## Background

An automation brand sells 220 V servo drives to builders of packaging machines and small routers. It needs a matching 750 W AC servo motor in the common 80 mm frame, made under contract and sold under its own label. The motor sits on belt and screw axes, often with others beside it, and must replace motors already in the field.

## Goals

- 2.39 N m rated and 7.17 N m peak torque, at 3000 rpm.
- Rated load without pause in 40 °C air, bolted to a dark 250 x 250 x 6 mm aluminium plate.
- Absolute position within a turn, 17 bits.
- Bearings that last 15,000 h with 335 N across the shaft, 20 mm ahead of the mounting face, and 167.5 N along it.
- Body sealed to IP65; the plugs are exempt.
- A factory cost of about 65 dollars.

## Constraints

- Volume: 20,000 a year.
- Mounting: 80 mm square flange, four M6 screws on a 90 mm circle, tightened from behind; register 70 h7, 3 mm high.
- Shaft: 19 h6, standing out 35 mm, with a 6 x 6 x 22 key and an M6 thread in its end.
- Length behind the mounting face: 115 mm at most.
- Cable outlets: no more than 65 mm above the shaft's axis, with the leads leaving toward the shaft end.
- Mass: 2.5 kg at most.
- Drive: three phases, 4.4 A continuous and 13.5 A for 3 s; 5 V and an RS-485 pair for position. The drive's cables end in four-way and nine-way rectangular connectors of 4.14 mm pitch.
- The maker is a small-motor factory. It can't finish a bore after parts have been joined, and its moulds have no unscrewing cores.

**Design reasoning**

## What the shaft load does to the bearings

The ball rows stand 12 and 76.5 mm behind the mounting face, 64.5 mm apart. The 335 N acts 20 mm in front, so the front bearing carries 335 x 96.5 / 64.5 = 501 N and the rear one 166 N.

A thin 20 x 32 x 7 bearing, rated at about 4 kN, would last (4000/501)³ million turns, or 2,800 h. A 6004 (20 x 42 x 12, about 9.4 kN) gives about 37,000 h. The rear 6202 (about 7.65 kN) also takes the axial load and the 75 N preload. Its equivalent load is about 490 N, which gives 21,000 h.

The shaft itself is lightly stressed: 335 N x 32 mm on 20 mm diameter is 14 MPa, or about 50 with peak torque and notches, where C45 endures some 250.

## Fitting the torque into 115 mm

| Choice | Taken | Rejected | Why it loses |
|---|---|---|---|
| Winding | One coil per tooth; ends stand 7 mm out | Overlapping coils | At 20 mm per end, the motor would be 127 mm long |
| Stator iron | Twelve separate teeth | One-piece ring | The winder's needle must work through slots under 3 mm wide |
| Poles | 10 | 8 | Winding factor 0.87 instead of 0.93, so more current for the same torque |
| Position sensor | Magnet and chip | Optical disc | Needs clean assembly, which the cost aim doesn't allow |
| Body | Aluminium | Cast iron | About 0.5 kg of castings would become 1.3 kg and break the mass limit |

The stator is 75 mm across, with a 47 mm bore and a 38 mm stack. Rated torque asks for a shear of 2.39 / (2π x 0.0235² x 0.038) = 18 kPa at the bore, which is reasonable without a fan.

Each tooth has 45 turns of 0.75 mm wire, which carry 4.4 / 0.44 = 10 A/mm². Four coils in series make a phase. At an estimated 36 V per 1000 rpm with hot magnets, 4.4 A gives √3 x 36 / 104.7 x 4.4 = 2.6 N m.

The teeth lock by round dovetails and are laser welded at their joints. The ring is 0.08 mm larger than its bore and drops into the housing at 150 °C. At 100 °C the aluminium gives up 0.055 mm of that grip, and a bore at the top of H7 takes the rest, so retaining compound carries the torque. At peak it sees 191 N over about 7,200 mm² net, or 0.03 MPa.

## A rotor that runs smoothly

Twenty magnets stand in two rows on stamped cores. Twelve slots and ten poles cog 60 times a turn, once every 6°. Turning the second row by 3° sets its main cogging against the first's.

At 3000 rpm a 4.6 g magnet pulls outward with about 10 N. Glue holds it, and a 0.15 mm glass band backs the glue and leaves an air gap of 0.45 mm. The brass rings at both ends are drilled for balance.

## One bearing slides, one is locked

The rear bearing is locked because its clamp plate can be screwed on while the rear shield is still in the hand. A plate behind the front bearing would be out of reach once the rotor is in. The front bearing floats, and a wave washer pushes it with 75 N.

Sliding directly in aluminium, the front seat would open by about 0.034 mm at 110 °C, and the ring would wear it. So a C45 sleeve lines the boss. Pressing it in shrinks its bore, which can't be ground afterwards. The loose sleeve is therefore ground to 42.05 mm, flaring to 42.07 near its lip, to leave about 0.02 mm of play.

A 6 mm magnet turns on the shaft's tail, 2.3 mm from the encoder board. The sensor chip stands in that space.

## Screws from behind, leads to the front

A groove runs down each corner of the body for the M6 screws. A 10 mm socket head clears its floor by about 0.2 mm. At the encoder cap's ledge the head must enter sideways, and a 5 mm key passes by under 0.2 mm.

An upright cable gland would need about 75 mm above the axis: 42 for its seat, 12 for itself and 21 for a lead bent at three diameters. Elbow caps turn the leads forward and keep everything within 56 mm.

The phase cores run uncut through a rubber-bushed hole to a ring board on the coil ends. The earth core has its own M3 screw on bare metal. A crimped ring inside each cap is wider than the gland's bore, so a pull ends at the cap's wall.

## Seven ways in for water

The shaft has a 20 x 30 x 5 lip seal. It is FKM because the lip is expected to run above 100 °C, NBR's limit. Two 1 mm O-rings seal the shield's spigots, each squeezed by about 0.23 mm. Each cap sits on a gasket squeezed from 1.5 to 1.2 mm, and each lead passes through a rubber insert. Both are NBR, on a body that may reach 100 °C, and must change to FKM; the O-rings' rubber isn't specified yet and must be FKM too.

## Pieces, materials and processes

| Pieces | Material | Process and what it asks |
|---|---|---|
| Housing, rear shield, encoder cover | A380 | Die cast with draft; seats machined; painted |
| Stator and rotor sheets | M400-50A, 0.5 mm | Stamped and interlocked; a pierced end sheet parts the stacks |
| Shaft | C45 | Turned, milled, hardened under the seal, ground; relief grooves at shoulders |
| Bearing sleeve | C45 | Turned from tube, ground |
| Bearing plate | S355 | Stamped with two locating pegs, tapped, zinc plated |
| Tooth insulators, encoder carrier | PBT-GF30, V0 for the insulators | Moulded in straight-opening tools |
| Caps, gland nuts | PA6-GF30 V0 | Moulded; M12 x 1 threads cut afterwards |
| Gaskets, gland inserts | NBR, to change to FKM | Pressed rubber |
| Balance rings, encoder hub | C360 brass | Turned |
| Two circuit boards | FR4 | Etched; encoder board populated |
| Shaft protector | LDPE | Moulded |

Bearings, seals, magnets, wire, slot paper, plugs and screws are bought.

## Order of assembly and service

1. Wind the teeth, join them into a ring, solder on the ring board and impregnate.
2. Press the sleeve and stator pin into the housing, then shrink the stator in.
3. Fit the power outlet and solder its phases from the open rear.
4. Build the rotor, press the shield with its locked bearing onto the shaft, and lower both in on a guide.
5. Fit the lip seal, encoder, cover, encoder outlet, plugs, key and protector.

Four screws open the encoder. Replacing the power lead means taking the rotor out, the price of having no splice.

## Check against the brief

| Target | Verdict |
|---|---|
| 2.39 and 7.17 N m | To be tested; estimates are 2.5 and 7.4 after drag; 3 s at 13.5 A warm the winding by about 19 K |
| 3000 rpm on 220 V | To be tested; the winding generates 3 x 36 = 108 V |
| Rated load at 40 °C | To be tested; estimates are 115 °C in the winding and 100 °C at the encoder; the drive trips when that reaches 105 °C |
| 17 bits absolute | To be tested, with accuracy |
| 15,000 h under shaft load | Fatigue life met by calculation, 21,000 h at the rear bearing; grease life near 100 °C isn't shown, and a grease must be chosen for it |
| IP65 | To be tested |
| Length 115 mm | Met, 101.5 mm |
| Outlets within 65 mm | Met, 56 mm at the gland nuts |
| 2.5 kg | To be weighed; estimate 2.22 kg |
| Flange, shaft, drive connectors | Sizes met (circle 90, register 70 x 3, shaft 19 x 35, pitch 4.14 mm); the register's band, 0 to -0.02 mm, lies within h7; the shaft's h6 isn't in the tolerances yet, and the buyer must give the pin order |
| 65 dollars | Not costed; the magnetic sensor, cast bodies and standard bearings serve it; a parts list priced at 20,000 a year is due |

Weak spots that stay open:

- A bright plate runs about 16 K hotter, which would trip the drive at full load. In 50 °C air, expect about 95% of rated torque. Motors side by side are still to be calculated.
- The sleeve's closure is calculated, not measured; trial pressings must settle its ground size.
- The stator's weld seams bridge its sheets; their strength and added iron loss need a test.
- Water may creep along the encoder lead at its crimped ring, so the jacket's end needs sealing.
- One phase core can rest on earthed metal, with only its own insulation between; it needs a sleeve. The bought power plug has 1.8 mm between pins, to be checked against IEC 60664-1.
- The motor has no fuse and relies on the drive's, which the buyer must confirm.
- The corner grooves have no room for 12 mm washers under the M6 heads. Paint and a knurled head (10.2 mm) use up most of their 0.2 mm clearance, so the paint must be masked there.

design.py (build123d, millimetres) builds the pieces and their assembly, and ends with product, the parts list, where each made piece names the folder of its shop programs. Its other words: bodies: what moves as one, the first standing still; joins: how the copies of a body hold; joints: a tree, each at 0 in the pose drawn; loose: taken away before the rest moves; flexible: thin and springy; cables: drawn only; order: each copy with the way it comes from, and how far; show: about six seconds of the product at work; stands: false if it is held, hung or bolted down; mounted: what a wall, door or bench holds; slack: loose by nature, but captive; in_place: wound, tied or threaded where it sits; yearly: how many are made in a year; spec: the ratings, loads, sizes and flows of such a product; drives: what moves each axis; tools: tool points with their payload; tolerances: datums, sizes and fits that matter, by piece. Part 1 of 2:

FILE: design.py
"""AC servo motor with an 80 mm flange: 750 W, 3000 rpm, 220 V, 12 slots, 10 poles, 17-bit absolute encoder."""

import functools
import math
from collections import namedtuple

from build123d import *


# Pieces on the motor's axis share one frame: z runs from the mounting face to the rear, y is up.

# ---------------------------------------------------------------- body
FLANGE, FLANGE_T, FLANGE_CORNER, FLANGE_BLEND = 80, 7, 8.5, 1
HOUSING_END, SHIELD_END, LENGTH = 74.5, 80, 101.5
GROOVE_DEPTH, GROOVE_R, EDGE_R = 14, 7.5, 2.5  # corner grooves, which pass M6 socket heads
MOUNT_CIRCLE, MOUNT_HOLE, MOUNT_SINK = 90, 6.5, 8  # 80 mm servo frame: 4 x M6 on PCD 90
PILOT_D, PILOT_H = 70, 3  # 80 mm servo frame: pilot 70, within h7
REGISTER_BAND, COAXIAL = [-0.02, 0], 0.05  # limits of the pilot and the shield's spigot; the zone for the pilot's axis
POCKETS, POCKET_IN, POCKET_OUT, POCKET_DEPTH, POCKET_RIB = 3, 22.5, 29, 4, 6  # in the pilot's face
STOCK = 0.5  # on cast faces that are machined
HOUSING_DRAFT, END_DRAFT, CORE_DRAFT = 0.6, 1, 3
END_INSET = 0.7  # shield and cover carry on from the housing's drafted sides
SCREW_NEAR, SCREW_FAR, NOTCH_R = 21.5, 35.5, 3.75  # body screws stand in a pinwheel
SHIELD_SEAT, SHIELD_NOTCH_END, COVER_SEAT = 76.5, 82.5, 94.5
COVER_EDGE_R, COVER_WALL = 1.2, 2.5
LABEL_W, LABEL_H, LABEL_DEPTH = 56, 36, 0.4  # recess for the label in the rear face
PAD_FROM, PAD_TO, PAD_UNDER = 6, 29, 33  # the cover's pad for the encoder cap, a ledge over the groove

# ---------------------------------------------------------------- stator
SLOTS, STATOR_D, STATOR_BORE = 12, 75, 47
STACK_FRONT, STACK, SHEET = 21, 38, 0.5
STACK_END = STACK_FRONT + STACK
LAYERS = round(STACK / SHEET)
TOOTH_W, SHOE_W, SHOE_BACK, SLOT_FLOOR = 6.4, 9.6, 24.5, 33.5  # a slot's floor is square to the joint between two segments
DOVETAIL_AT, DOVETAIL_R, DOVETAIL_REACH, DOVETAIL_PLAY, WELD_GROOVE = 35.3, 0.8, 0.5, 0.02, 0.5
BACK_SLOT_W, BACK_SLOT_FLOOR = 2.1, 35.2  # down each segment's back, for the insulators' tabs and the stator pin
INTERLOCK_D, INTERLOCK_H, TOOTH_INTERLOCKS = 1.5, 0.25, [(26.5, 0), (31.5, 0)]
STATOR_SHRINK = 0.08  # interference on the diameter; at 100 C the housing gives up 0.055 of it
STATOR_PIN_D, STATOR_PIN_L, STATOR_PIN_AT, STATOR_PIN_TIP = 2, 4, 57, 36.5
LINER_T, LINER_BEND, LINER_PLAY, LINER_LAP = 0.2, 0.2, 0.02, 2.3  # with its edge, each lap of the liner gives 2.5 of creepage
FORMER_WALL, FORMER_H, FORMER_BRIDGE, FORMER_OUTER_W = 1.1, 7.2, 3, 15
FORMER_INNER_T, FORMER_INNER_H, FORMER_INNER_W = 0.95, 7, 12.4  # this flange shields the coil end from the bearing sleeve
FORMER_TAB_T, FORMER_TAB_L, FORMER_PLAY = 0.9, 2, 0.05
TURNS, WIRE_D, LEAD_R, LEAD_ANGLE, LEAD_PROUD = 45, 0.75, 31.7, 9, 0.4  # five layers: 10, 10, 9, 9 and 7 turns
BOARD_T = 1.6
RING_BOARD_AT, RING_BOARD_OD, RING_BOARD_ID = STACK_END + FORMER_H, 72, 52
LEAD_HOLE, PHASE_HOLE, PHASE_R = 1, 1.3, 28
PHASE_ANGLES = {"W": 45, "U": 75, "V": 135}

# ---------------------------------------------------------------- rotor
SHAFT_D, SHAFT_OUT, END_THREAD = 19, 35, 15  # 80 mm servo frame: 19 h6 x 35, M6 in its end
KEY_W, KEY_L, KEY_DEPTH, KEY_AT = 6, 22, 3.5, -20  # DIN 6885 A 6 x 6 x 22
KEYWAY_W, KEY_ANGLE = KEY_W - 0.02, 152  # keyway P9
COLLAR_D, CORE_BORE, NECK_D, TAIL_END = 26, 24, 19, 84.5
RELIEF_W, RELIEF_DEPTH = 0.9, 0.3  # grinding reliefs
POLES, CORE_D, RIB_W, RIB_H, SKEW = 10, 39.7, 0.9, 0.6, 3
MAGNET_T, MAGNET_EDGE, MAGNET_ARC, MAGNET_L, GLUE = 3, 2, 33, 18.8, 0.05
CORE_INTERLOCKS, CORE_INTERLOCK_R = 5, 15.5
BAND_T, BALANCE_D, BALANCE_T = 0.15, 43, 2
CORE_PRESS, BALANCE_PRESS = 0.04, 0.07  # interference on the diameter
CORE_SEAT = STACK_FRONT - BALANCE_T

# ---------------------------------------------------------------- bearings and seals
Bearing = namedtuple("Bearing", "bore outer width inner_ring ball balls at")
FRONT = Bearing(bore=20, outer=42, width=12, inner_ring=27, ball=6.35, balls=9, at=6)  # 6004-2RZ, floating
REAR = Bearing(bore=15, outer=35, width=11, inner_ring=21.4, ball=6, balls=8, at=71)  # 6202-2RZ, locked
FRONT_END, REAR_END = FRONT.at + FRONT.width, REAR.at + REAR.width
JOURNAL_FIT = 0.01  # k5 journals
SLEEVE_PRESS, SLEEVE_PLAY = 0.09, 0.02  # on the diameter; the bearing has this play once the sleeve is pressed in
SLEEVE_CLOSURE, SLEEVE_FLARE = 0.03, 0.02  # the bore is ground larger by what the press takes from it, which grows toward the boss's root
SLEEVE_D, SLEEVE_FLOOR, SLEEVE_LIP, SLEEVE_END, BOSS_END, BOSS_D = 46, 3, 1, 14, 12.3, 52  # the boss stays 2.5 from the coil ends
GRIP_END = BOSS_END - 1  # the boss grips the sleeve up to its lead-in
FRONT_WALL, FRONT_RIBS, RIB_T = 3.5, 6, 2.5
WAVE_OD, WAVE_ID, WAVE_T, WAVE_H = 41.6, 35, 0.5, 2.3  # 3.2 high when free, 2 when fitted; drawn 0.3 into the bearing
SEAL_D, SEAL_W, SEAL_HOLE = 30, 5, 26  # lip seal 20 x 30 x 5
SEAL_FLOOR = SEAL_W - PILOT_H
CLIP_GROOVE, CLIP_SLOT, CLIP_T = 14.3, 1.1, 1  # DIN 471, 15 x 1
FRONT_SPIGOT_D, FRONT_SPIGOT_END, REAR_SPIGOT_D, REAR_SPIGOT_END = 75.2, 70.5, 73, 84
SPIGOT_PLAY, SPIGOT_WALL = 0.04, 3
CORD, O_GROOVE_W, O_GROOVE_DEPTH = 1, 1.3, 0.75
FRONT_O_AT, REAR_O_AT = 72.7, 82  # both rings are stretched by 2% in their grooves
O_LEAD_IN, O_LEAD_IN_L = 0.5, 1.1
WEB_FROM, WEB_TO, HUB_D, HUB_END, HUB_HOLE = 76.5, 79.5, 42.5, 84.5, 29
HUB_FACE = REAR.at + 0.2  # even a bearing 0.12 under its width stands proud, so that the plate clamps it
HUB_SCREW_R, LOBE_R = 21.5, 3.6
PLATE_ANGLES, PLATE_PEG_ANGLES, CARRIER_ANGLES = (30, 150, 270), (210, 330), (0, 180)
PLATE_T, PLATE_OD, PLATE_ID, PLATE_PEG_D, PLATE_PEG_H = 3, 44, 30, 3.2, 1.2

# ---------------------------------------------------------------- encoder
HUB_AF, HUB_H, HUB_PILOT_D, HUB_PILOT_L, HUB_STUD = 12, 4.5, 8, 2.5, 12
SENSOR_MAGNET_D, SENSOR_MAGNET_H, SENSOR_MAGNET_AT = 6, 2.5, 86.7
CARRIER_H, CARRIER_WALL, CARRIER_OD, CARRIER_PILOT, POST_D = 7, 2, 33, 1.5, 6.6
PEG_D, PEG_R, PEG_ANGLES = 1.5, 15.5, (45, 200)
SENSOR_BOARD_AT, SENSOR_BOARD_D, SENSOR_BOARD_H = HUB_END + CARRIER_H, 56, 32
BOARD_SCREW_HOLE, PEG_HOLE = 2.7, PEG_D + 0.2
SOCKET_W, SOCKET_DEEP, SOCKET_H, SOCKET_PITCH = 9.5, 4.05, 4.25, 1.25  # JST GH, 5 ways, side entry
BOARD_PLUG_W, BOARD_PLUG_IN, BOARD_PLUG_OUT, BOARD_PLUG_GRIP, BOARD_PLUG_WIRES = 7.5, 2.6, 3.1, 0.04, 1.7
SOCKET_MOUTH = SENSOR_BOARD_H / 2 - 0.8

# ---------------------------------------------------------------- cable outlets
Cap = namedtuple("Cap", "along across seat base foot tower pitch screw notch wall bed hole hole_at bush")
POWER_CAP = Cap(
    along=63, across=-4.5, seat=42, base=(20.5, 26), foot=1.7, tower=(19, 24), pitch=(16, 21), screw=2, notch=3.3,
    wall=1.6, bed=((19, 15.8), (10.8, 24)), hole=8.5, hole_at=4, bush=3.5)  # wall, gasket's bed, hole and bush
ENCODER_CAP = Cap(
    along=93.5, across=17.5, seat=40, base=(15, 22), foot=2.5, tower=(13, 15.5), pitch=(9, 17), screw=2.5, notch=3,
    wall=1.4, bed=((13, 11.6),), hole=8.5, hole_at=0.5, bush=9.5)  # wall, gasket's bed, hole and bush
CAP_TOP, CAP_DRAFT, GLAND_AXIS = 55, 1.5, 48.2
GASKET_T, BED_DEPTH, BED_R, LIP_W, LIP_H = 1.5, 1.2, 2.5, 0.9, 1  # a gasket is squeezed by a fifth
PHASE_HOLE_DEPTH = 8  # under the power cap
LEAD_D, CORE_WIRE_D, SIGNAL_WIRE_D = 6, 1.7, 0.9
ANCHOR_AF, ANCHOR_D, ANCHOR_L = 7.4, 8.2, 2.5  # crimped on each jacket inside its cap
JACKET_STUBS = (1.5, 0.5)  # how far the power lead's and the encoder lead's jackets stand out of these rings
GLAND_D, GLAND_PITCH, GLAND_L, GLAND_RUN_OUT, GLAND_ROOT, GLAND_BORE = 12, 1, 6, 2.2, 1.8, 6.5
INSERT_D, INSERT_BORE, INSERT_SEAT, INSERT_L, INSERT_NOSE = 8.6, 5.8, 3, 7.5, 7.6
NUT_D, NUT_RIBBED, NUT_L, NUT_AF, NUT_RIBS = 15.5, 6, 10.5, 13, 20
NUT_STOP_D, NUT_STOP = 13, 1.2  # the collar on which a gland nut seats, clear of the pad
EARTH_AT, EARTH_ANGLE = (63, -11), 111  # along and across, under the power cap
TAG_D, TAG_T, TAG_L, TAG_BARREL_D, TAG_BARREL_L = 5.5, 0.5, 9, 3, 4  # crimp ring terminal M3
PLUG_PITCH, PLUG_BODY, PLUG_L = 4.14, 13, 24  # Mini Universal Mate-N-Lok
JACKET_END, SHRINK_D, SHRINK_L = -20, 6.8, 14  # the power lead's jacket ends ahead of its plug, in a shrink sleeve
MARKER_AT, MARKER_D, MARKER_L, MARKER_SPREAD = -15, 2.5, 9, 0.75
SHELL_L, SHELL_NECK, SHELL_MOUTH, SHELL_PLUG_AT, SHELL_SCREW = 27, (12, 17), (16.5, 19), 16, (3.8, 5.4)
SHELL_SEAT, SHELL_RECESS = 3, (8, 9)  # the screw heads' seat from the joint; the recess round the lead
PROTECTOR_WALL, PROTECTOR_COLLAR, PROTECTOR_MOUTH, PROTECTOR_TIP = 1.3, 31, -3.5, -37

# ---------------------------------------------------------------- fasteners
PITCH = {2: 0.4, 2.5: 0.45, 3: 0.5, 6: 1, GLAND_D: GLAND_PITCH}
CLEARANCE = {2: 2.4, 2.5: 2.9, 3: 3.4}
HEAD = {2: (3.8, 1.5), 2.5: (4.5, 2), 3: (5.5, 2.5)}  # ISO 4762: head diameter, key
WASHERS = {2: (4.2, 0.5), 2.5: (5, 1.1), 3: (6.2, 1.3)}  # captive washers: diameter, height when tight
Tapped = namedtuple("Tapped", "d thread drilled")  # depths of tapped holes
SHIELD_TAP = Tapped(3, 8.5, 10.5)
POWER_CAP_TAP = Tapped(2, 3.4, 4)
EARTH_TAP = Tapped(3, 7.6, 9)
ENCODER_CAP_TAP = Tapped(2.5, 4.3, 5.3)
CARRIER_TAP = Tapped(2.5, 8.5, 15)
SHAFT_END_TAP = Tapped(6, END_THREAD, 19)
TAIL_TAP = Tapped(6, 14, 17.5)

# Seen from the top face: x along the motor, y across it, z up from the axis.
TOP = Plane((0, 0, 0), x_dir=(0, 0, 1), z_dir=(0, 1, 0)).location
BASE = (Align.CENTER, Align.CENTER, Align.MIN)


def polar(radius, angle):
    return radius * math.cos(math.radians(angle)), radius * math.sin(math.radians(angle))


def lean(height, angle):
    return height * math.tan(math.radians(angle))


def pinwheel(x, y):
    return [(x, y), (-y, x), (-x, -y), (y, -x)]


MOUNT_HOLES = pinwheel(*polar(MOUNT_CIRCLE / 2, 45))
SHIELD_SCREWS, COVER_SCREWS = pinwheel(SCREW_NEAR, SCREW_FAR), pinwheel(SCREW_FAR, SCREW_NEAR)
PLATE_SCREWS = [polar(HUB_SCREW_R, a) for a in PLATE_ANGLES]
PLATE_PEGS = [polar(HUB_SCREW_R, a) for a in PLATE_PEG_ANGLES]
CARRIER_SCREWS = [polar(HUB_SCREW_R, a) for a in CARRIER_ANGLES]
PEGS = [polar(PEG_R, a) for a in PEG_ANGLES]
ROTOR_INTERLOCKS = [polar(CORE_INTERLOCK_R, k * 360 / CORE_INTERLOCKS) for k in range(CORE_INTERLOCKS)]
TOOTH_ANGLES = [90 + k * 360 / SLOTS for k in range(SLOTS)]


def cap_screws(cap):
    return [(cap.along + i * cap.pitch[0] / 2, cap.across + j * cap.pitch[1] / 2) for j in (-1, 1) for i in (-1, 1)]


# ================================================================ sketches and tool bodies
def half_section(points):
    """Half of a round piece's section, from (radius, z) corners; a third number rounds that corner."""
    with BuildSketch(Plane.XZ) as section:
        Polygon(*[p[:2] for p in points], align=None)
        for r, z, radius in [p for p in points if len(p) > 2]:
            fillet(section.vertices().sort_by_distance((r, z, 0))[0], radius)
    return section.sketch


def drafted(sketch, start, end, angle, rounded=0):
    """The sketch drawn out from z = start to z = end, narrowing by the draft angle; the far end's edges may be rounded."""
    with BuildPart() as prism:
        extrude(sketch, amount=end - start, dir=(0, 0, 1))
        draft(prism.faces().sort_by(Axis.Z)[1:-1], Plane.XY, math.copysign(angle, end - start))
        if rounded:
            fillet(prism.faces().sort_by(Axis.Z)[-1 if end > start else 0].edges(), rounded)
    return prism.part.moved(Pos(0, 0, start))


def tapped_hole(tap):
    """A blind tapped hole that runs down from z = 0, with the drill's point."""
    core = (tap.d - PITCH[tap.d]) / 2
    with BuildPart() as hole:
        revolve(half_section([(0, 0), (tap.d / 2, 0), (tap.d / 2, -tap.thread), (core, -tap.thread), (core, -tap.drilled), (0, -tap.drilled - lean(core, 20))]), Axis.Z)
    return hole.part


def half_sheared(outline, thickness, places, d, h):
    """A flat piece with a peg pushed up out of it at each place, over a pit of the same size."""
    with BuildPart() as piece:
        extrude(outline, amount=thickness, dir=(0, 0, 1))
        with Locations(*places):
            Cylinder(d / 2, thickness + h, align=BASE)
            Cylinder(d / 2, h, align=BASE, mode=Mode.SUBTRACT)
    return piece.part


def end_sheet(outline, places):
    """The sheet that ends an interlocked stack: it is pierced for the pegs of the one before, and has none of its own."""
    with BuildPart() as sheet:
        extrude(outline, amount=SHEET, dir=(0, 0, 1))
        with Locations(*places):
            Hole(INTERLOCK_D / 2)
    return sheet.part


def body_outline(inset):
    """The square body with a groove down each corner."""
    side, wall = FLANGE / 2 - inset, FLANGE / 2 - GROOVE_DEPTH - inset
    with BuildSketch() as outline:
        Rectangle(2 * side, 2 * wall)
        Rectangle(2 * wall, 2 * side)
        corners = outline.vertices().group_by(lambda v: round(math.hypot(v.X, v.Y), 3))
        fillet(corners[0], GROOVE_R + inset)
        fillet(outline.vertices().group_by(lambda v: round(math.hypot(v.X, v.Y), 3))[-1], EDGE_R - inset)
    return outline.sketch


def screw_notches(screw, floor, mouth):
    """Four notches for screw heads, each open toward its corner of the body."""
    size = 2 * GROOVE_DEPTH
    grow = lean(abs(mouth - floor), CORE_DRAFT)
    with BuildSketch() as notch:
        with Locations((screw[0] - NOTCH_R + size / 2, screw[1] - NOTCH_R + size / 2)):
            RectangleRounded(size + 2 * grow, size + 2 * grow, NOTCH_R + grow)
    with BuildPart() as notches:
        with PolarLocations(0, 4):
            add(drafted(notch.sketch, mouth, floor, CORE_DRAFT, 0.5))
    return notches.part


def spokes(inner, outer, root, tip, angles):
    """Drafted radial ribs."""
    with BuildSketch() as rib:
        with Locations(((inner + outer) / 2, 0)):
            Rectangle(outer - inner, RIB_T + lean(abs(tip - root), CORE_DRAFT))
    with BuildPart() as ribs:
        with Locations(*[Rot(0, 0, a) for a in angles]):
            add(drafted(rib.sketch, root, tip, CORE_DRAFT))
    return ribs.part


def gasket_bed(cap, play=0):
    """The pocket in a pad that holds the cap's gasket, inside the cap's screws."""
    with BuildSketch() as bed:
        for length, width in cap.bed:
            RectangleRounded(length - 2 * play, width - 2 * play, BED_R - play)
    return bed.sketch


# ================================================================ housing
BORE_R, SLEEVE_R, MOUTH_R = STATOR_D / 2, SLEEVE_D / 2, FRONT_SPIGOT_D / 2
OUTSIDE_R = FLANGE * 0.7  # beyond the flange's corners
CORE_MOUTH_R = BORE_R - 0.3
CORE_FLOOR_R = CORE_MOUTH_R - lean(HOUSING_END - FRONT_WALL, HOUSING_DRAFT)
MOUNTING_FACE = [(PILOT_D / 2 - 0.5, -PILOT_H), (PILOT_D / 2, -PILOT_H + 0.5), (PILOT_D / 2, 0), (OUTSIDE_R, 0)]
SEAL_SEAT = [(SEAL_D / 2 + 0.3, -PILOT_H), (SEAL_D / 2, -PILOT_H + 0.8), (SEAL_D / 2, SEAL_FLOOR), (SEAL_HOLE / 2 - 1, SEAL_FLOOR)]
SLEEVE_SEAT = [(SLEEVE_R + 0.5, BOSS_END), (SLEEVE_R, GRIP_END), (SLEEVE_R, SLEEVE_FLOOR), (SEAL_HOLE / 2, SLEEVE_FLOOR), (SEAL_HOLE / 2, SEAL_FLOOR - 1)]
STATOR_SEAT = [
    (MOUTH_R + O_LEAD_IN, HOUSING_END), (MOUTH_R, HOUSING_END - O_LEAD_IN_L), (MOUTH_R, FRONT_SPIGOT_END - 0.5), (BORE_R, FRONT_SPIGOT_END - 1.5),
    (BORE_R, STACK_FRONT + 1.8), (BORE_R + 0.3, STACK_FRONT + 0.8), (BORE_R + 0.3, STACK_FRONT), (CORE_FLOOR_R - 1, STACK_FRONT),
]  # with a relief at the shoulder


def pilot_pockets():
    with BuildSketch() as pockets:
        Circle(POCKET_OUT)
        Circle(POCKET_IN, mode=Mode.SUBTRACT)
        with PolarLocations(POCKET_OUT / 2, POCKETS, start_angle=90):
            Rectangle(POCKET_OUT + 2, POCKET_RIB, mode=Mode.SUBTRACT)
        fillet(pockets.vertices(), 1.2)
    return pockets.sketch


@functools.cache
def housing_casting():
    front, rear = -STOCK, HOUSING_END + STOCK
    seat_r, seal_r, hole_r = SLEEVE_R - 0.3, SEAL_D / 2 - 0.3, SEAL_HOLE / 2 - 0.4
    with BuildSketch() as flange:
        RectangleRounded(FLANGE, FLANGE, FLANGE_CORNER)
    with BuildSketch() as pad:
        with Locations((POWER_CAP.along, POWER_CAP.across)):
            RectangleRounded(POWER_CAP.base[0] + 1, POWER_CAP.base[1] + 1, 3)
    with BuildPart() as casting:
        add(drafted(body_outline(0), front, rear, HOUSING_DRAFT))
        add(drafted(flange.sketch, front, FLANGE_T, HOUSING_DRAFT, FLANGE_BLEND))
        revolve(half_section([(0, -PILOT_H), (PILOT_D / 2 + 0.3, -PILOT_H), (PILOT_D / 2 + STOCK, front), (0, front)]), Axis.Z)
        with Locations(TOP):
            add(drafted(pad.sketch, FLANGE / 2 - 1.5, POWER_CAP.seat + 0.3, 2 * CORE_DRAFT))
        for pocket in pilot_pockets().faces():
            add(drafted(pocket, -PILOT_H, POCKET_DEPTH - PILOT_H, 2 * CORE_DRAFT, 0.6), mode=Mode.SUBTRACT)
        # cored inside, round the boss of the front bearing
        revolve(half_section([
            (0, -PILOT_H), (seal_r, -PILOT_H), (seal_r - 0.4, SEAL_FLOOR - 0.4), (hole_r - 0.2, SEAL_FLOOR - 0.4), (hole_r, SLEEVE_FLOOR + 0.4),
            (seat_r - 0.6, SLEEVE_FLOOR + 0.4, 0.8), (seat_r, BOSS_END), (BOSS_D / 2, BOSS_END, 0.8), (BOSS_D / 2 + 0.6, FRONT_WALL, 1.5),
            (CORE_FLOOR_R, FRONT_WALL, 1.5), (CORE_MOUTH_R, rear), (0, rear)]), Axis.Z, mode=Mode.SUBTRACT)
        add(spokes(SLEEVE_R + 1, BORE_R, FRONT_WALL - 1, BOSS_END - 2, range(30, 360, 360 // FRONT_RIBS)))
    return casting.part


def make_housing():
    cap = POWER_CAP
    with BuildPart() as housing:
        add(housing_casting())
        revolve(half_section([*MOUNTING_FACE, (OUTSIDE_R, -PILOT_H)]), Axis.Z, mode=Mode.SUBTRACT)
        for seat in (SEAL_SEAT, SLEEVE_SEAT, STATOR_SEAT):
            revolve(half_section([(0, seat[0][1]), *seat, (0, seat[-1][1])]), Axis.Z, mode=Mode.SUBTRACT)
        with Locations((0, 0, HOUSING_END)):
            Cylinder(OUTSIDE_R, 2 * STOCK, align=BASE, mode=Mode.SUBTRACT)
            with Locations(*SHIELD_SCREWS):
                add(tapped_hole(SHIELD_TAP), mode=Mode.SUBTRACT)
        with Locations(Plane.YX):
            with Locations(*MOUNT_HOLES):
                CounterSinkHole(MOUNT_HOLE / 2, MOUNT_SINK / 2, FLANGE_T + 1, 90)
        with Locations(TOP * Pos(0, 0, cap.seat)):
            with Locations((cap.along, cap.across)):
                Box(cap.base[0] + 2, cap.base[1] + 2, 1, align=BASE, mode=Mode.SUBTRACT)
            with Locations((cap.along + cap.hole_at, cap.across)):
                Hole(cap.hole / 2, PHASE_HOLE_DEPTH)  # for the phases
            with Locations(*cap_screws(cap)):
                add(tapped_hole(POWER_CAP_TAP), mode=Mode.SUBTRACT)
            with Locations((*EARTH_AT, -BED_DEPTH)):
                add(tapped_hole(EARTH_TAP), mode=Mode.SUBTRACT)
            with Locations((STATOR_PIN_AT, 0)):
                Hole(STATOR_PIN_D / 2, cap.seat - STATOR_PIN_TIP)  # sealed by the cap's gasket
        extrude(TOP * Pos(cap.along, cap.across, cap.seat) * gasket_bed(cap), amount=-BED_DEPTH, mode=Mode.SUBTRACT)
    return housing.part


SLEEVE_OUTER_R, SLEEVE_SEAT_R = (SLEEVE_D + SLEEVE_PRESS) / 2, (FRONT.outer + SLEEVE_PLAY + SLEEVE_CLOSURE) / 2
SLEEVE_TAPER = [(SLEEVE_SEAT_R, GRIP_END - SLEEVE_FLOOR), (SLEEVE_SEAT_R + SLEEVE_FLARE / 2, SLEEVE_LIP + 1.5)]  # straight once pressed in
SLEEVE_OUTSIDE = [(SLEEVE_OUTER_R - 0.5, SLEEVE_END), (SLEEVE_OUTER_R, SLEEVE_END - 0.5), (SLEEVE_OUTER_R, 1), (SLEEVE_OUTER_R - 0.5, 0)]
SLEEVE_INSIDE = [
    (SLEEVE_SEAT_R + 0.4, SLEEVE_END), (SLEEVE_SEAT_R, SLEEVE_END - 1), *SLEEVE_TAPER, (SLEEVE_SEAT_R + 0.2, SLEEVE_LIP + 0.8),
    (SLEEVE_SEAT_R + 0.2, SLEEVE_LIP), (WAVE_ID / 2, SLEEVE_LIP), (WAVE_ID / 2, 0),
]  # with a grinding relief at the lip


def make_bearing_sleeve():
    """Steel liner in which the front bearing slides, at its sizes before pressing in; its lip seats the wave washer"""
    with BuildPart() as sleeve:
        revolve(half_section([*SLEEVE_OUTSIDE, *reversed(SLEEVE_INSIDE)]), Axis.Z)
    return sleeve.part


# ================================================================ rear shield
FRONT_SPIGOT_R, REAR_SPIGOT_R = (FRONT_SPIGOT_D - SPIGOT_PLAY) / 2, (REAR_SPIGOT_D - SPIGOT_PLAY) / 2
FRONT_SPIGOT = [(FRONT_SPIGOT_R - 0.4, FRONT_SPIGOT_END), (FRONT_SPIGOT_R, FRONT_SPIGOT_END + 0.7), (FRONT_SPIGOT_R, HOUSING_END), (OUTSIDE_R, HOUSING_END)]
REAR_SPIGOT = [(REAR_SPIGOT_R - 0.4, REAR_SPIGOT_END), (REAR_SPIGOT_R, REAR_SPIGOT_END - 0.7), (REAR_SPIGOT_R, SHIELD_END), (OUTSIDE_R, SHIELD_END)]
REAR_SEAT = [(REAR.outer / 2 + 0.4, HUB_FACE), (REAR.outer / 2, HUB_FACE + 0.7), (REAR.outer / 2, REAR_END), (HUB_HOLE / 2, REAR_END), (HUB_HOLE / 2, HUB_END + 1)]
O_GROOVES = [(FRONT_SPIGOT_R, FRONT_O_AT), (REAR_SPIGOT_R, REAR_O_AT)]
HUB_CLEAR_R = HUB_SCREW_R + LOBE_R + 2


@functools.cache
def shield_casting():
    front, rear = HOUSING_END - STOCK, SHIELD_END + STOCK
    front_r, rear_r, hub_r, seat_r = FRONT_SPIGOT_D / 2, REAR_SPIGOT_D / 2, HUB_D / 2, REAR.outer / 2 - 0.3
    hub_front, hub_rear = HUB_FACE - 0.4, HUB_END + 0.4
    with BuildSketch() as lobe:
        Circle(LOBE_R + 0.4)
    with BuildPart() as casting:
        add(drafted(body_outline(END_INSET), front, rear, END_DRAFT))
        Cylinder(rear_r - 1, 3 * LENGTH, mode=Mode.SUBTRACT)
        add(screw_notches(SHIELD_SCREWS[0], SHIELD_SEAT, rear), mode=Mode.SUBTRACT)
        # two spigots, a web and the bearing's hub
        revolve(half_section([
            (front_r + 0.3, FRONT_SPIGOT_END), (front_r + 0.5, front), (rear_r + 0.5, front + 1), (rear_r + 0.5, rear), (rear_r + 0.3, REAR_SPIGOT_END),
            (rear_r - SPIGOT_WALL + 0.4, REAR_SPIGOT_END), (rear_r - SPIGOT_WALL, WEB_TO, 1), (hub_r + 0.4, WEB_TO, 1), (hub_r, hub_rear),
            (HUB_HOLE / 2 - 0.3, hub_rear), (HUB_HOLE / 2 - 0.6, REAR_END - 0.4), (seat_r - 0.6, REAR_END - 0.4), (seat_r, hub_front),
            (hub_r, hub_front), (hub_r + 0.4, WEB_FROM, 1), (front_r - SPIGOT_WALL - 0.4, WEB_FROM, 1), (front_r - SPIGOT_WALL, FRONT_SPIGOT_END)]), Axis.Z)
        with Locations(*PLATE_SCREWS, *PLATE_PEGS, *CARRIER_SCREWS):
            add(drafted(lobe.sketch, WEB_FROM + 1, hub_front, CORE_DRAFT))
            add(drafted(lobe.sketch, WEB_TO - 1, hub_rear, CORE_DRAFT))
        add(spokes(hub_r - 1, front_r - 2, WEB_FROM + 1, HUB_FACE + 2, range(60, 360, 60)))
    return casting.part


def make_rear_shield():
    with BuildPart() as shield:
        add(shield_casting())
        for spigot in (FRONT_SPIGOT, REAR_SPIGOT):
            revolve(half_section([*spigot, (OUTSIDE_R, spigot[0][1])]), Axis.Z, mode=Mode.SUBTRACT)
        revolve(half_section([(0, HUB_FACE - 1), (HUB_CLEAR_R, HUB_FACE - 1), (HUB_CLEAR_R, HUB_FACE), *REAR_SEAT, (0, HUB_END + 1)]), Axis.Z, mode=Mode.SUBTRACT)
        with BuildSketch(Plane.XZ):
            with Locations(*O_GROOVES):
                Rectangle(2 * O_GROOVE_DEPTH, O_GROOVE_W)
        revolve(axis=Axis.Z, mode=Mode.SUBTRACT)
        with Locations((0, 0, HUB_END)):
            Cylinder(HUB_CLEAR_R, 1, align=BASE, mode=Mode.SUBTRACT)
            with Locations(*CARRIER_SCREWS):
                add(tapped_hole(CARRIER_TAP), mode=Mode.SUBTRACT)
            with Locations(*PLATE_SCREWS, *PLATE_PEGS, *SHIELD_SCREWS):
                Hole(CLEARANCE[3] / 2)
            with Locations(*COVER_SCREWS):
                Hole(3 / 2)  # M3
    return shield.part


def plate_outline():
    with BuildSketch() as outline:
        Circle(PLATE_OD / 2)
        with Locations(*PLATE_SCREWS, *PLATE_PEGS):
            Circle(LOBE_R + 0.4)
        fillet(outline.vertices().filter_by(lambda v: abs(math.hypot(v.X, v.Y) - PLATE_OD / 2) < 0.01 and abs(v.Y) > 1), 3)
        Circle(PLATE_ID / 2, mode=Mode.SUBTRACT)
    return outline.sketch


def make_bearing_plate():
    """Clamps the rear bearing's outer ring; two pegs centre and clock it on the shield's hub; three M3 holes"""
    with BuildPart() as plate:
        add(half_sheared(plate_outline(), PLATE_T, PLATE_PEGS, PLATE_PEG_D, PLATE_PEG_H))
        with Locations(*PLATE_SCREWS):
            Hole(3 / 2)
    return plate.part


# ================================================================ encoder cover
COVER_R, COVER_HOLE_DEPTH = REAR_SPIGOT_D / 2, 13
COVER_SEAT_BORE = [(COVER_R + O_LEAD_IN, SHIELD_END), (COVER_R, SHIELD_END + O_LEAD_IN_L), (COVER_R, REAR_SPIGOT_END + 0.5), (COVER_R - 1.5, REAR_SPIGOT_END + 0.5)]


def cover_room():
    """The cored inside, with a boss that keeps the cap's screw holes blind"""
    front, floor = SHIELD_END - STOCK, LENGTH - COVER_WALL
    with BuildSketch() as boss:
        with Locations((cap_screws(ENCODER_CAP)[0][1], COVER_R - 0.5)):
            Circle(3)
    with BuildPart() as room:
        revolve(half_section([(0, front), (COVER_R - 0.3, front), (COVER_R - 0.7, floor, 1), (0, floor)]), Axis.Z)
        add(drafted(boss.sketch, floor + 1, REAR_SPIGOT_END + 2, CORE_DRAFT), mode=Mode.SUBTRACT)
    return room.part


def cover_core_pin():
    """Cores the hole for the wires, which is drilled to size."""
    cap = ENCODER_CAP
    with BuildPart() as pin:
        with Locations(TOP * Pos(cap.along + cap.hole_at, cap.across, cap.seat - COVER_HOLE_DEPTH)):
            Cone(cap.hole / 2 - 0.7, cap.hole / 2 - 0.3, COVER_HOLE_DEPTH + 2, align=BASE)
    return pin.part


@functools.cache
def cover_casting():
    front = SHIELD_END - STOCK
    pad_top = ENCODER_CAP.seat + 0.3 + lean(LENGTH - front, END_DRAFT)
    with BuildSketch() as pad:
        Polygon((PAD_FROM, PAD_UNDER), (PAD_TO, PAD_UNDER), (PAD_TO, pad_top), (PAD_FROM, pad_top), align=None)
    with BuildSketch() as label:
        RectangleRounded(LABEL_W, LABEL_H, 3)
    with BuildPart() as casting:
        add(drafted(body_outline(END_INSET), front, LENGTH, END_DRAFT, COVER_EDGE_R))
        add(drafted(pad.sketch, front, LENGTH, END_DRAFT))
        add(drafted(label.sketch, LENGTH, LENGTH - LABEL_DEPTH, 30), mode=Mode.SUBTRACT)
        add(cover_room(), mode=Mode.SUBTRACT)
        add(cover_core_pin(), mode=Mode.SUBTRACT)
        add(screw_notches(SHIELD_SCREWS[0], SHIELD_NOTCH_END, front), mode=Mode.SUBTRACT)
        add(screw_notches(COVER_SCREWS[0], COVER_SEAT, LENGTH), mode=Mode.SUBTRACT)
    return casting.part


def make_encoder_cover():
    cap = ENCODER_CAP
    with BuildPart() as cover:
        add(cover_casting())
        revolve(half_section([(0, SHIELD_END - 1), (OUTSIDE_R, SHIELD_END - 1), (OUTSIDE_R, SHIELD_END), *COVER_SEAT_BORE, (0, COVER_SEAT_BORE[-1][1])]), Axis.Z, mode=Mode.SUBTRACT)
        with Locations(*COVER_SCREWS):
            Hole(CLEARANCE[3] / 2, LENGTH)
        with Locations(TOP * Pos(0, 0, cap.seat)):
            Box(3 * LENGTH, FLANGE, 2, align=BASE, mode=Mode.SUBTRACT)
            with Locations((cap.along + cap.hole_at, cap.across)):
                Hole(cap.hole / 2, COVER_HOLE_DEPTH)  # passes the board's plug
            with Locations(*cap_screws(cap)):
                add(tapped_hole(ENCODER_CAP_TAP), mode=Mode.SUBTRACT)
        extrude(TOP * Pos(cap.along, cap.across, cap.seat) * gasket_bed(cap), amount=-BED_DEPTH, mode=Mode.SUBTRACT)
    return cover.part


# ================================================================ stator
HALF_PITCH = 180 / SLOTS
JOINT_COS, JOINT_SIN = polar(1, HALF_PITCH)
COIL_INSET = LINER_T + 2 * LINER_PLAY


def at_joint(along, off):
    """A point by the joint on a segment's +y side: along the joint from the axis, and off it toward the tooth."""
    return along * JOINT_COS + off * JOINT_SIN, along * JOINT_SIN - off * JOINT_COS


def on_floor(y, inset=0):
    """A point of the slot's floor, or so far inside it."""
    return (SLOT_FLOOR - inset - y * JOINT_SIN) / JOINT_COS, y


def half_slot(inset, off):
    """Three corners of the room beside a tooth, so far inside the iron and off the joint: from the slot's mouth to the tooth's root."""
    x, y = SHOE_BACK + inset, TOOTH_W / 2 + inset
    return [(x, (x * JOINT_SIN - off) / JOINT_COS), (x, y), on_floor(y, inset)]


def both_sides(side):
    return [*[(x, -y) for x, y in side], *reversed(side)]


def segment_outline():
    """One tooth with its share of the yoke, along +x. A round dovetail on one side locks into the next segment's; the weld lies in a groove."""
    outer = (STATOR_D + STATOR_SHRINK) / 2
    side = [(STATOR_BORE / 2 - 2, SHOE_W / 2), (SHOE_BACK, SHOE_W / 2), *half_slot(0, 0)[1:], at_joint(SLOT_FLOOR, 0), at_joint(STATOR_D, 0)]
    socket = at_joint(DOVETAIL_AT, DOVETAIL_REACH)
    with BuildSketch() as outline:
        Polygon(*both_sides(side), align=None)
        Circle(outer, mode=Mode.INTERSECT)
        Circle(STATOR_BORE / 2, mode=Mode.SUBTRACT)
        fillet(outline.vertices().filter_by(lambda v: abs(abs(v.Y) - SHOE_W / 2) < 0.01), 0.3)
        with Locations(at_joint(DOVETAIL_AT, -DOVETAIL_REACH)):
            Circle(DOVETAIL_R)
        with Locations((socket[0], -socket[1])):
            Circle(DOVETAIL_R + DOVETAIL_PLAY, mode=Mode.SUBTRACT)
        with Locations(polar(outer, HALF_PITCH), polar(outer, -HALF_PITCH)):
            Circle(WELD_GROOVE, mode=Mode.SUBTRACT)
        with Locations((BACK_SLOT_FLOOR, 0)):
            RectangleRounded(5, BACK_SLOT_W, 0.25, align=(Align.MIN, Align.CENTER), mode=Mode.SUBTRACT)
    return outline.sketch


def make_stator_lamination():
    """The die presses its two pegs into the pits of the next sheet"""
    return half_sheared(segment_outline(), SHEET, TOOTH_INTERLOCKS, INTERLOCK_D, INTERLOCK_H)


def make_stator_end_lamination():
    """The last sheet of a segment"""
    return end_sheet(segment_outline(), TOOTH_INTERLOCKS)


def make_tooth_insulator():
    """The cap on a segment's end at z = 0. It carries on the slots' walls, so that the liners lap it; a tab locates it"""
    root = on_floor(TOOTH_W / 2)
    floor = [root, on_floor(FORMER_OUTER_W / 2)]
    with BuildSketch() as inner:
        with Locations((SHOE_BACK, 0)):
            Rectangle(FORMER_INNER_T, FORMER_INNER_W, align=(Align.MAX, Align.CENTER))
    with BuildSketch() as outer:
        Polygon(*both_sides([*floor, *[(x + FORMER_WALL, y) for x, y in reversed(floor)]]), align=None)
    with BuildSketch() as hollow:
        with Locations(((SHOE_BACK + root[0]) / 2, 0)):
            RectangleRounded(root[0] - SHOE_BACK - 0.4, TOOTH_W - 2 * FORMER_WALL, 0.5)
    with BuildSketch() as tab:
        with Locations((BACK_SLOT_FLOOR + FORMER_PLAY, 0)):
            RectangleRounded(FORMER_TAB_T, BACK_SLOT_W - 2 * FORMER_PLAY, 0.25, align=(Align.MIN, Align.CENTER))
    with BuildSketch() as rib:
        with Locations((BACK_SLOT_FLOOR + FORMER_PLAY + FORMER_TAB_T, 0)):
            Rectangle(2, BACK_SLOT_W, align=(Align.MAX, Align.CENTER))
    with BuildPart() as insulator:
        add(drafted(inner.sketch, 0, FORMER_INNER_H, 0.6))
        add(drafted(outer.sketch, 0, FORMER_H, 0.6))
        with BuildSketch(Plane.YZ.offset(SHOE_BACK - FORMER_INNER_T / 2)) as bridge:
            Rectangle(TOOTH_W, FORMER_BRIDGE, align=(Align.CENTER, Align.MIN))
            fillet(bridge.vertices().group_by(Axis.Y)[-1], FORMER_BRIDGE - LINER_LAP)
        extrude(amount=root[0] - SHOE_BACK + FORMER_INNER_T)
        add(drafted(hollow.sketch, 0, FORMER_BRIDGE - FORMER_WALL, 1), mode=Mode.SUBTRACT)
        add(drafted(rib.sketch, 0, FORMER_WALL, 1))
        add(drafted(tab.sketch, 0, -FORMER_TAB_L, 1))
    return insulator.part


LINER_L, LINER_INSET = STACK + 2 * LINER_LAP, LINER_T / 2 + LINER_PLAY
FLAP_FROM = SLOT_FLOOR - COIL_INSET - LINER_LAP - LINER_T
# The middle of the liner's sheet: a long flap, shoe, tooth, slot floor, and a short flap under the long one.
LINER_PATH = [
    at_joint(SLOT_FLOOR - COIL_INSET, LINER_INSET), *half_slot(LINER_INSET, LINER_INSET),
    at_joint(SLOT_FLOOR - LINER_INSET, LINER_INSET + COIL_INSET), at_joint(FLAP_FROM, LINER_INSET + COIL_INSET),
]


def make_slot_liner():
    """A length of slot paper round one coil side, about the middle of the stack. The inserting machine cuts and creases it from the roll;
    its flaps are folded shut after winding, and part the phases"""
    with BuildPart() as liner:
        with BuildSketch():
            with BuildLine():
                FilletPolyline(*LINER_PATH, radius=LINER_BEND + LINER_T / 2)
            trace(line_width=LINER_T)
        extrude(amount=LINER_L / 2, both=True)
    return liner.part


def make_coil():
    """On one tooth, about the middle of the stack, with both ends led up to the board, and drawn as one solid"""
    crest, flank = at_joint(FLAP_FROM, 2 * COIL_INSET), TOOTH_W / 2 + COIL_INSET
    with BuildSketch(Plane.YZ) as core:
        RectangleRounded(2 * flank, STACK + 2 * FORMER_BRIDGE, FORMER_BRIDGE - LINER_LAP)
    with BuildPart() as coil:
        with BuildSketch() as section:
            Polygon(*half_slot(COIL_INSET, COIL_INSET), on_floor(crest[1], COIL_INSET), crest, align=None)
            fillet(section.vertices().sort_by_distance((*crest, 0))[1:], WIRE_D / 2)
        sweep(path=core.sketch.wire())
        with BuildSketch(Plane.XY.offset(STACK / 2 + FORMER_BRIDGE)):
            with Locations(polar(LEAD_R, LEAD_ANGLE), polar(LEAD_R, -LEAD_ANGLE)):
                Circle(WIRE_D / 2)
        extrude(amount=FORMER_H - FORMER_BRIDGE + BOARD_T + LEAD_PROUD)
    return coil.part


def make_connection_board():
    """Joins the twelve coils into a three-phase star"""
    with BuildPart() as board:
        with BuildSketch():
            Circle(RING_BOARD_OD / 2)
            Circle(RING_BOARD_ID / 2, mode=Mode.SUBTRACT)
            with Locations(*[polar(LEAD_R, a + side) for a in TOOTH_ANGLES for side in (-LEAD_ANGLE, LEAD_ANGLE)]):
                Circle(LEAD_HOLE / 2, mode=Mode.SUBTRACT)
            with Locations(*[polar(PHASE_R, a) for a in PHASE_ANGLES.values()]):
                Circle(PHASE_HOLE / 2, mode=Mode.SUBTRACT)
        extrude(amount=BOARD_T)
    return board.part


# ================================================================ rotor
FRONT_JOURNAL_R, CORE_SEAT_R, REAR_JOURNAL_R = (FRONT.bore + JOURNAL_FIT) / 2, (CORE_BORE + CORE_PRESS) / 2, (REAR.bore + JOURNAL_FIT) / 2
CORE_SEAT_END = STACK_END + BALANCE_T + 1.5
SHAFT_FRONT = [
    (SHAFT_D / 2 - 0.8, -SHAFT_OUT), (SHAFT_D / 2, -SHAFT_OUT + 0.8), (SHAFT_D / 2, -PILOT_H - 1.6), (FRONT_JOURNAL_R, -PILOT_H - 0.2),
    (FRONT_JOURNAL_R, FRONT_END), (COLLAR_D / 2 - 0.3, FRONT_END), (COLLAR_D / 2, FRONT_END + 0.3), (COLLAR_D / 2, CORE_SEAT),
]
SHAFT_REAR = [
    (REAR_JOURNAL_R - 0.3, TAIL_END), (REAR_JOURNAL_R, TAIL_END - 0.3), (REAR_JOURNAL_R, REAR.at), (NECK_D / 2 - 0.3, REAR.at), (NECK_D / 2, REAR.at - 0.3),
    (NECK_D / 2, CORE_SEAT_END), (CORE_SEAT_R - 0.4, CORE_SEAT_END), (CORE_SEAT_R, CORE_SEAT_END - 1.2), (CORE_SEAT_R, CORE_SEAT),
]
# grooves: radius of the floor, lower z, width
SHAFT_GROOVES = [
    (FRONT.bore / 2 - RELIEF_DEPTH, FRONT_END - RELIEF_W, RELIEF_W), (CORE_BORE / 2 - RELIEF_DEPTH, CORE_SEAT, RELIEF_W),
    (REAR.bore / 2 - RELIEF_DEPTH, REAR.at, RELIEF_W), (CLIP_GROOVE / 2, REAR_END, CLIP_SLOT),
]
CENTRE_D = 8  # the 60 degree centre in the shaft's end

def make_shaft():
    with BuildPart() as shaft:
        revolve(half_section([(0, -SHAFT_OUT), *SHAFT_FRONT, *reversed(SHAFT_REAR), (0, TAIL_END)]), Axis.Z)
        with BuildSketch(Plane.XZ):
            for floor, z, width in SHAFT_GROOVES:
                with Locations((floor, z)):
                    Rectangle(1, width, align=(Align.MIN, Align.MIN))
        revolve(axis=Axis.Z, mode=Mode.SUBTRACT)
        with BuildSketch(Plane.YZ.offset(SHAFT_D / 2 - KEY_DEPTH)):
            with Locations((0, KEY_AT)):
                SlotOverall(KEY_L, KEYWAY_W, rotation=90)
        extrude(amount=KEY_W, mode=Mode.SUBTRACT)
        with Locations(Plane.YX.offset(SHAFT_OUT)):
            add(tapped_hole(SHAFT_END_TAP), mode=Mode.SUBTRACT)
            CounterSinkHole(1, CENTRE_D / 2, 1, 60)
        with Locations((0, 0, TAIL_END)):  # takes the encoder hub
            add(tapped_hole(TAIL_TAP), mode=Mode.SUBTRACT)
            CounterSinkHole(HUB_PILOT_D / 2, HUB_PILOT_D / 2 + 0.4, HUB_PILOT_L + 0.5, 90)
    return shaft.part


def rotor_outline():
    """Ribs on the rim locate the magnets."""
    with BuildSketch() as outline:
        Circle(CORE_D / 2)
        with PolarLocations(CORE_D / 2, POLES, start_angle=180 / POLES):
            RectangleRounded(2 * RIB_H, RIB_W, 0.25)
        Circle(CORE_BORE / 2, mode=Mode.SUBTRACT)
    return outline.sketch


def make_rotor_lamination():
    """The die presses its five pegs into the pits of the next sheet"""
    return half_sheared(rotor_outline(), SHEET, ROTOR_INTERLOCKS, INTERLOCK_D, INTERLOCK_H)


def make_rotor_end_lamination():
    """The last sheet of a rotor stack"""
    return end_sheet(rotor_outline(), ROTOR_INTERLOCKS)


MAGNET_R = CORE_D / 2 + GLUE


def make_magnet():
    """Crowned against cogging"""
    half = MAGNET_ARC / 2
    with BuildPart() as magnet:
        with BuildSketch():
            with BuildLine():
                foot = ThreePointArc(polar(MAGNET_R, -half), (MAGNET_R, 0), polar(MAGNET_R, half))
                crown = ThreePointArc(polar(MAGNET_R + MAGNET_EDGE, -half), (MAGNET_R + MAGNET_T, 0), polar(MAGNET_R + MAGNET_EDGE, half))
                Line(foot @ 0, crown @ 0)
                Line(foot @ 1, crown @ 1)
            make_face()
        extrude(amount=MAGNET_L)
    return magnet.part


def make_magnet_band():
    """Glass yarn in resin, wound under tension"""
    with BuildPart() as band:
        Cylinder(MAGNET_R + MAGNET_T + BAND_T, STACK - 2 * GLUE, align=BASE)
        Cylinder(MAGNET_R + MAGNET_T, STACK, align=BASE, mode=Mode.SUBTRACT)
    return band.part


BALANCE_OUTSIDE = [(BALANCE_D / 2 - 0.3, BALANCE_T), (BALANCE_D / 2, BALANCE_T - 0.3), (BALANCE_D / 2, 0)]
BALANCE_BORE_R = CORE_SEAT_R - BALANCE_PRESS / 2
BALANCE_INSIDE = [(BALANCE_BORE_R + 0.3, BALANCE_T), (BALANCE_BORE_R, BALANCE_T - 0.3), (BALANCE_BORE_R, 0)]


def make_balance_ring():
    """Closes the rotor stack and is drilled when the rotor is balanced"""
    with BuildPart() as ring:
        revolve(half_section([*BALANCE_OUTSIDE, *reversed(BALANCE_INSIDE)]), Axis.Z)
    return ring.part


def protector_outline(grow):
    """Round, with a flat over the key whose flanks blend into the round."""
    radius, corner = SHAFT_D / 2 + grow, (SHAFT_D / 2 + KEY_W - KEY_DEPTH + grow + 0.1, (KEY_W + grow) / 2)
    blend = polar(radius, math.degrees(math.atan2(corner[1], corner[0]) + math.acos(radius / math.hypot(*corner))))
    with BuildSketch() as outline:
        with BuildLine():
            flanks = FilletPolyline(*both_sides([blend, corner]), radius=grow + 0.25)
            ThreePointArc(flanks @ 1, (-radius, 0), flanks @ 0)
        make_face()
    return outline.sketch


PROTECTOR_DRAFT, PROTECTOR_GRIP = 0.5, 0.1  # it narrows, and is drawn into the shaft's end, which it grips
PROTECTOR_SLACK = lean(SHAFT_OUT + PROTECTOR_MOUTH, PROTECTOR_DRAFT) - PROTECTOR_GRIP


def protector_room():
    with BuildPart() as room:
        add(drafted(protector_outline(PROTECTOR_SLACK), PROTECTOR_MOUTH, PROTECTOR_TIP + PROTECTOR_WALL, PROTECTOR_DRAFT))
        with Locations(Plane.YX.offset(-PROTECTOR_MOUTH)):
            Cone(SHAFT_D / 2 + 0.9, SHAFT_D / 2, 1.2, align=BASE)
    return room.part


def make_shaft_protector():
    with BuildSketch() as collar:
        Circle(PROTECTOR_COLLAR / 2)
    with BuildPart() as protector:
        add(drafted(protector_outline(PROTECTOR_SLACK + PROTECTOR_WALL), PROTECTOR_MOUTH, PROTECTOR_TIP, PROTECTOR_DRAFT))
        fillet(protector.faces().sort_by(Axis.Z)[0].edges(), 1)
        add(drafted(collar.sketch, PROTECTOR_MOUTH, PROTECTOR_MOUTH - PROTECTOR_WALL, CORE_DRAFT))
        add(protector_room(), mode=Mode.SUBTRACT)
    return protector.part


# ================================================================ encoder
HUB_PILOT_R, MAGNET_POCKET = (HUB_PILOT_D - 0.03) / 2, TAIL_END + HUB_H - SENSOR_MAGNET_AT
HUB_SHANK = [(2.3, -HUB_STUD), (3, -HUB_STUD + 0.7), (3, -HUB_PILOT_L), (HUB_PILOT_R - 0.3, -HUB_PILOT_L), (HUB_PILOT_R, -HUB_PILOT_L + 0.3), (HUB_PILOT_R, 0)]
HUB_RELIEF_W, HUB_RELIEF_D, MAGNET_POCKET_D = 2, 4.6, SENSOR_MAGNET_D + 0.1


def make_encoder_hub():
    """Screws into the shaft's tail (M6, with thread lock) and carries the sensor magnet"""
    with BuildPart() as hub:
        with BuildSketch():
            RegularPolygon(HUB_AF / 2, 6, major_radius=False)
        extrude(amount=HUB_H)
        revolve(half_section([(0, -HUB_STUD), *HUB_SHANK, (0, 0)]), Axis.Z)
        with BuildSketch(Plane.XZ):
            with Locations((HUB_RELIEF_D / 2, -HUB_PILOT_L)):
                Rectangle(2, HUB_RELIEF_W, align=(Align.MIN, Align.MAX))
        revolve(axis=Axis.Z, mode=Mode.SUBTRACT)
        with Locations((0, 0, HUB_H)):
            Hole(MAGNET_POCKET_D / 2, MAGNET_POCKET)
        chamfer(hub.faces().sort_by(Axis.Z)[-1].inner_wires()[0].edges(), 0.3)
    return hub.part


def make_encoder_carrier():
    """Stands on the shield's hub with its pilot in the bore; two pegs locate the board"""
    outer, pilot = CARRIER_OD / 2, (HUB_HOLE - 0.2) / 2
    with BuildSketch() as tie:
        Rectangle(4, CARRIER_WALL)
    with BuildPart() as carrier:
        revolve(half_section([
            (pilot - 1.7, -CARRIER_PILOT), (pilot - 0.4, -CARRIER_PILOT), (pilot, -CARRIER_PILOT + 0.5), (pilot, 0), (outer + 0.1, 0), (outer, CARRIER_H),
            (outer - CARRIER_WALL + 0.1, CARRIER_H), (outer - CARRIER_WALL, 1.5), (pilot - 1.6, 1.5)]), Axis.Z)
        with Locations(*CARRIER_SCREWS):
            Cone(POST_D / 2, POST_D / 2 - 0.12, CARRIER_H, align=BASE)
        with Locations(*[polar(outer + 1, a) for a in CARRIER_ANGLES]):
            add(drafted(tie.sketch, 0, CARRIER_H - 1, 1))
        with Locations(*CARRIER_SCREWS):
            Cone(CLEARANCE[2.5] / 2, CLEARANCE[2.5] / 2 + 0.1, CARRIER_H, align=BASE, mode=Mode.SUBTRACT)
        with Locations(*[(x, y, CARRIER_H) for x, y in PEGS]):
            Cone(PEG_D / 2, PEG_D / 2 - 0.1, BOARD_T, align=BASE)
    return carrier.part


def make_encoder_board():
    """The angle sensor sits in the middle of its underside"""
    with BuildPart() as board:
        with BuildSketch():
            Circle(SENSOR_BOARD_D / 2)
            Rectangle(SENSOR_BOARD_D + 1, SENSOR_BOARD_H, mode=Mode.INTERSECT)
            with Locations(*CARRIER_SCREWS):
                Circle(BOARD_SCREW_HOLE / 2, mode=Mode.SUBTRACT)
            with Locations(*PEGS):
                Circle(PEG_HOLE / 2, mode=Mode.SUBTRACT)
        extrude(amount=BOARD_T)
    return board.part


# ================================================================ cable outlets
def cap_base(cap):
    with BuildSketch() as base:
        RectangleRounded(*cap.base, 2.5)
    return base.sketch


def cap_tower(cap, inset):
    """The cap's tower in plan, notched for the four screw heads."""
    length, width, radius = cap.tower[0] - 2 * inset, cap.tower[1] - 2 * inset, cap.notch + inset
    with BuildSketch() as tower:
        if cap.pitch[0] / 2 - radius < 1:  # no room between the notches
            RectangleRounded(length, cap.pitch[1] - 2 * radius, 0.9)
        else:
            Rectangle(length, width)
            with GridLocations(cap.pitch[0] + radius, cap.pitch[1] + radius, 2, 2):
                RectangleRounded(3 * radius, 3 * radius, radius, mode=Mode.SUBTRACT)
            fillet(tower.vertices().filter_by(lambda v: abs(v.X) > length / 2 - 0.01 or abs(v.Y) > width / 2 - 0.01), 0.9)
    return tower.sketch


def cap_room(cap):
    return drafted(cap_tower(cap, cap.wall), 0, CAP_TOP - cap.seat - cap.wall, CAP_DRAFT, 0.4)


def gland_frame(cap):
    """On the gland's axis at the root of its thread, with z toward the lead."""
    return Plane((-cap.base[0] / 2, 0, GLAND_AXIS - cap.seat), x_dir=(0, 1, 0), z_dir=(-1, 0, 0)).location


def gland_passage(cap):
    """The lead's bore and the seat of the rubber insert"""
    seat, inside = GLAND_L - INSERT_SEAT, (cap.tower[0] - cap.base[0]) / 2 - cap.wall - 1
    with BuildPart() as passage:
        revolve(half_section([(0, inside), (GLAND_BORE / 2, inside), (GLAND_BORE / 2 + 0.08, seat), (INSERT_D / 2, seat), (INSERT_D / 2 + 0.1, GLAND_L), (0, GLAND_L)]), Axis.Z)
    return passage.part.moved(gland_frame(cap))


def outlet_cap(cap):
    """An elbow on z = 0 that turns the lead toward the shaft, along -x."""
    with BuildPart() as elbow:
        add(drafted(cap_tower(cap, 0), 0, CAP_TOP - cap.seat, CAP_DRAFT, 0.4))
        extrude(cap_base(cap), amount=cap.foot, taper=CAP_DRAFT)
        revolve(gland_frame(cap) * half_section([
            (0, -GLAND_ROOT), (NUT_STOP_D / 2, -GLAND_ROOT), (NUT_STOP_D / 2, NUT_STOP), (GLAND_D / 2, NUT_STOP),
            (GLAND_D / 2, GLAND_L - 0.6), (GLAND_D / 2 - 0.6, GLAND_L), (0, GLAND_L)]), Axis(gland_frame(cap)))
        split(bisect_by=Plane.XY)
        add(cap_room(cap), mode=Mode.SUBTRACT)
        add(gland_passage(cap), mode=Mode.SUBTRACT)
        with GridLocations(*cap.pitch, 2, 2):
            Hole(CLEARANCE[cap.screw] / 2, cap.foot + 1)
    return elbow.part


def make_power_cap():
    return outlet_cap(POWER_CAP)


def make_encoder_cap():
    return outlet_cap(ENCODER_CAP)


def cap_gasket(cap, window_from):
    """Lies in the pad's bed, so that the cap's foot is clamped on metal; its lip sits in the cap, its bush lines the wires' hole"""
    outer, inner, taper = cap.hole / 2, cap.hole / 2 - LIP_W, lean(cap.bush, 0.6)
    with BuildPart() as gasket:
        with BuildSketch():
            add(gasket_bed(cap, 0.15))
        extrude(amount=GASKET_T)
        add(drafted(cap_tower(cap, cap.wall), GASKET_T, GASKET_T + LIP_H, CORE_DRAFT))
        with BuildSketch(Plane.XY.offset(window_from)):
            add(cap_tower(cap, cap.wall + LIP_W))
        extrude(amount=GASKET_T + LIP_H, mode=Mode.SUBTRACT)
        with Locations((cap.hole_at, 0, -cap.bush)):
            Cone(outer - taper, outer, cap.bush + GASKET_T, align=BASE)
            Cone(inner, inner - taper, cap.bush + GASKET_T, align=BASE, mode=Mode.SUBTRACT)
    return gasket.part


def make_power_gasket():
    """Open in the middle, where the earth tag lies on bare metal."""
    return cap_gasket(POWER_CAP, window_from=0)


def make_encoder_gasket():
    return cap_gasket(ENCODER_CAP, window_from=GASKET_T)


NUT_MOUTH, NUT_THREAD, NUT_CORE_R = 1.3, GLAND_L - NUT_STOP + 1, (GLAND_D - GLAND_PITCH) / 2
NUT_CONE = NUT_THREAD + 1.5 * GLAND_PITCH
INSERT_TIP = GLAND_L - INSERT_SEAT + INSERT_L - NUT_STOP  # measured in the nut
NUT_INSIDE = [
    (GLAND_D / 2 + 0.1, 0), (GLAND_D / 2 + 0.07, NUT_MOUTH), (NUT_CORE_R, NUT_MOUTH), (NUT_CORE_R, NUT_CONE), (INSERT_D / 2 + 0.1, NUT_CONE),
    (INSERT_NOSE / 2 - 0.2, INSERT_TIP - 0.3), (GLAND_BORE / 2, INSERT_TIP - 0.3), (GLAND_BORE / 2 - 0.05, NUT_L),
]


def nut_moulding():
    """A ribbed grip and a hexagon; the cone inside squeezes the insert onto the lead."""
    rib_r = 0.55
    with BuildPart() as nut:
        with BuildSketch():
            RegularPolygon(NUT_AF / 2 + 0.15, 6, major_radius=False)
        extrude(amount=NUT_L, taper=1)
        revolve(half_section([(NUT_AF / 2 - 0.5, NUT_L), (NUT_D / 2, NUT_L), (NUT_D / 2, NUT_L - 1.6)]), Axis.Z, mode=Mode.SUBTRACT)
        Cone(NUT_D / 2 - 0.35, NUT_D / 2 - 0.45, NUT_RIBBED, align=BASE)
        with PolarLocations(NUT_D / 2 - rib_r, NUT_RIBS):
            Cone(rib_r, rib_r - 0.08, NUT_RIBBED - 0.5, align=BASE)
        revolve(half_section([(0, 0), *NUT_INSIDE, (0, NUT_L)]), Axis.Z, mode=Mode.SUBTRACT)
    return nut.part


def make_gland_nut():
    with BuildPart() as nut:
        add(nut_moulding())
        Cylinder(GLAND_D / 2, NUT_THREAD, align=BASE, mode=Mode.SUBTRACT)  # M12 x 1
    return nut.part
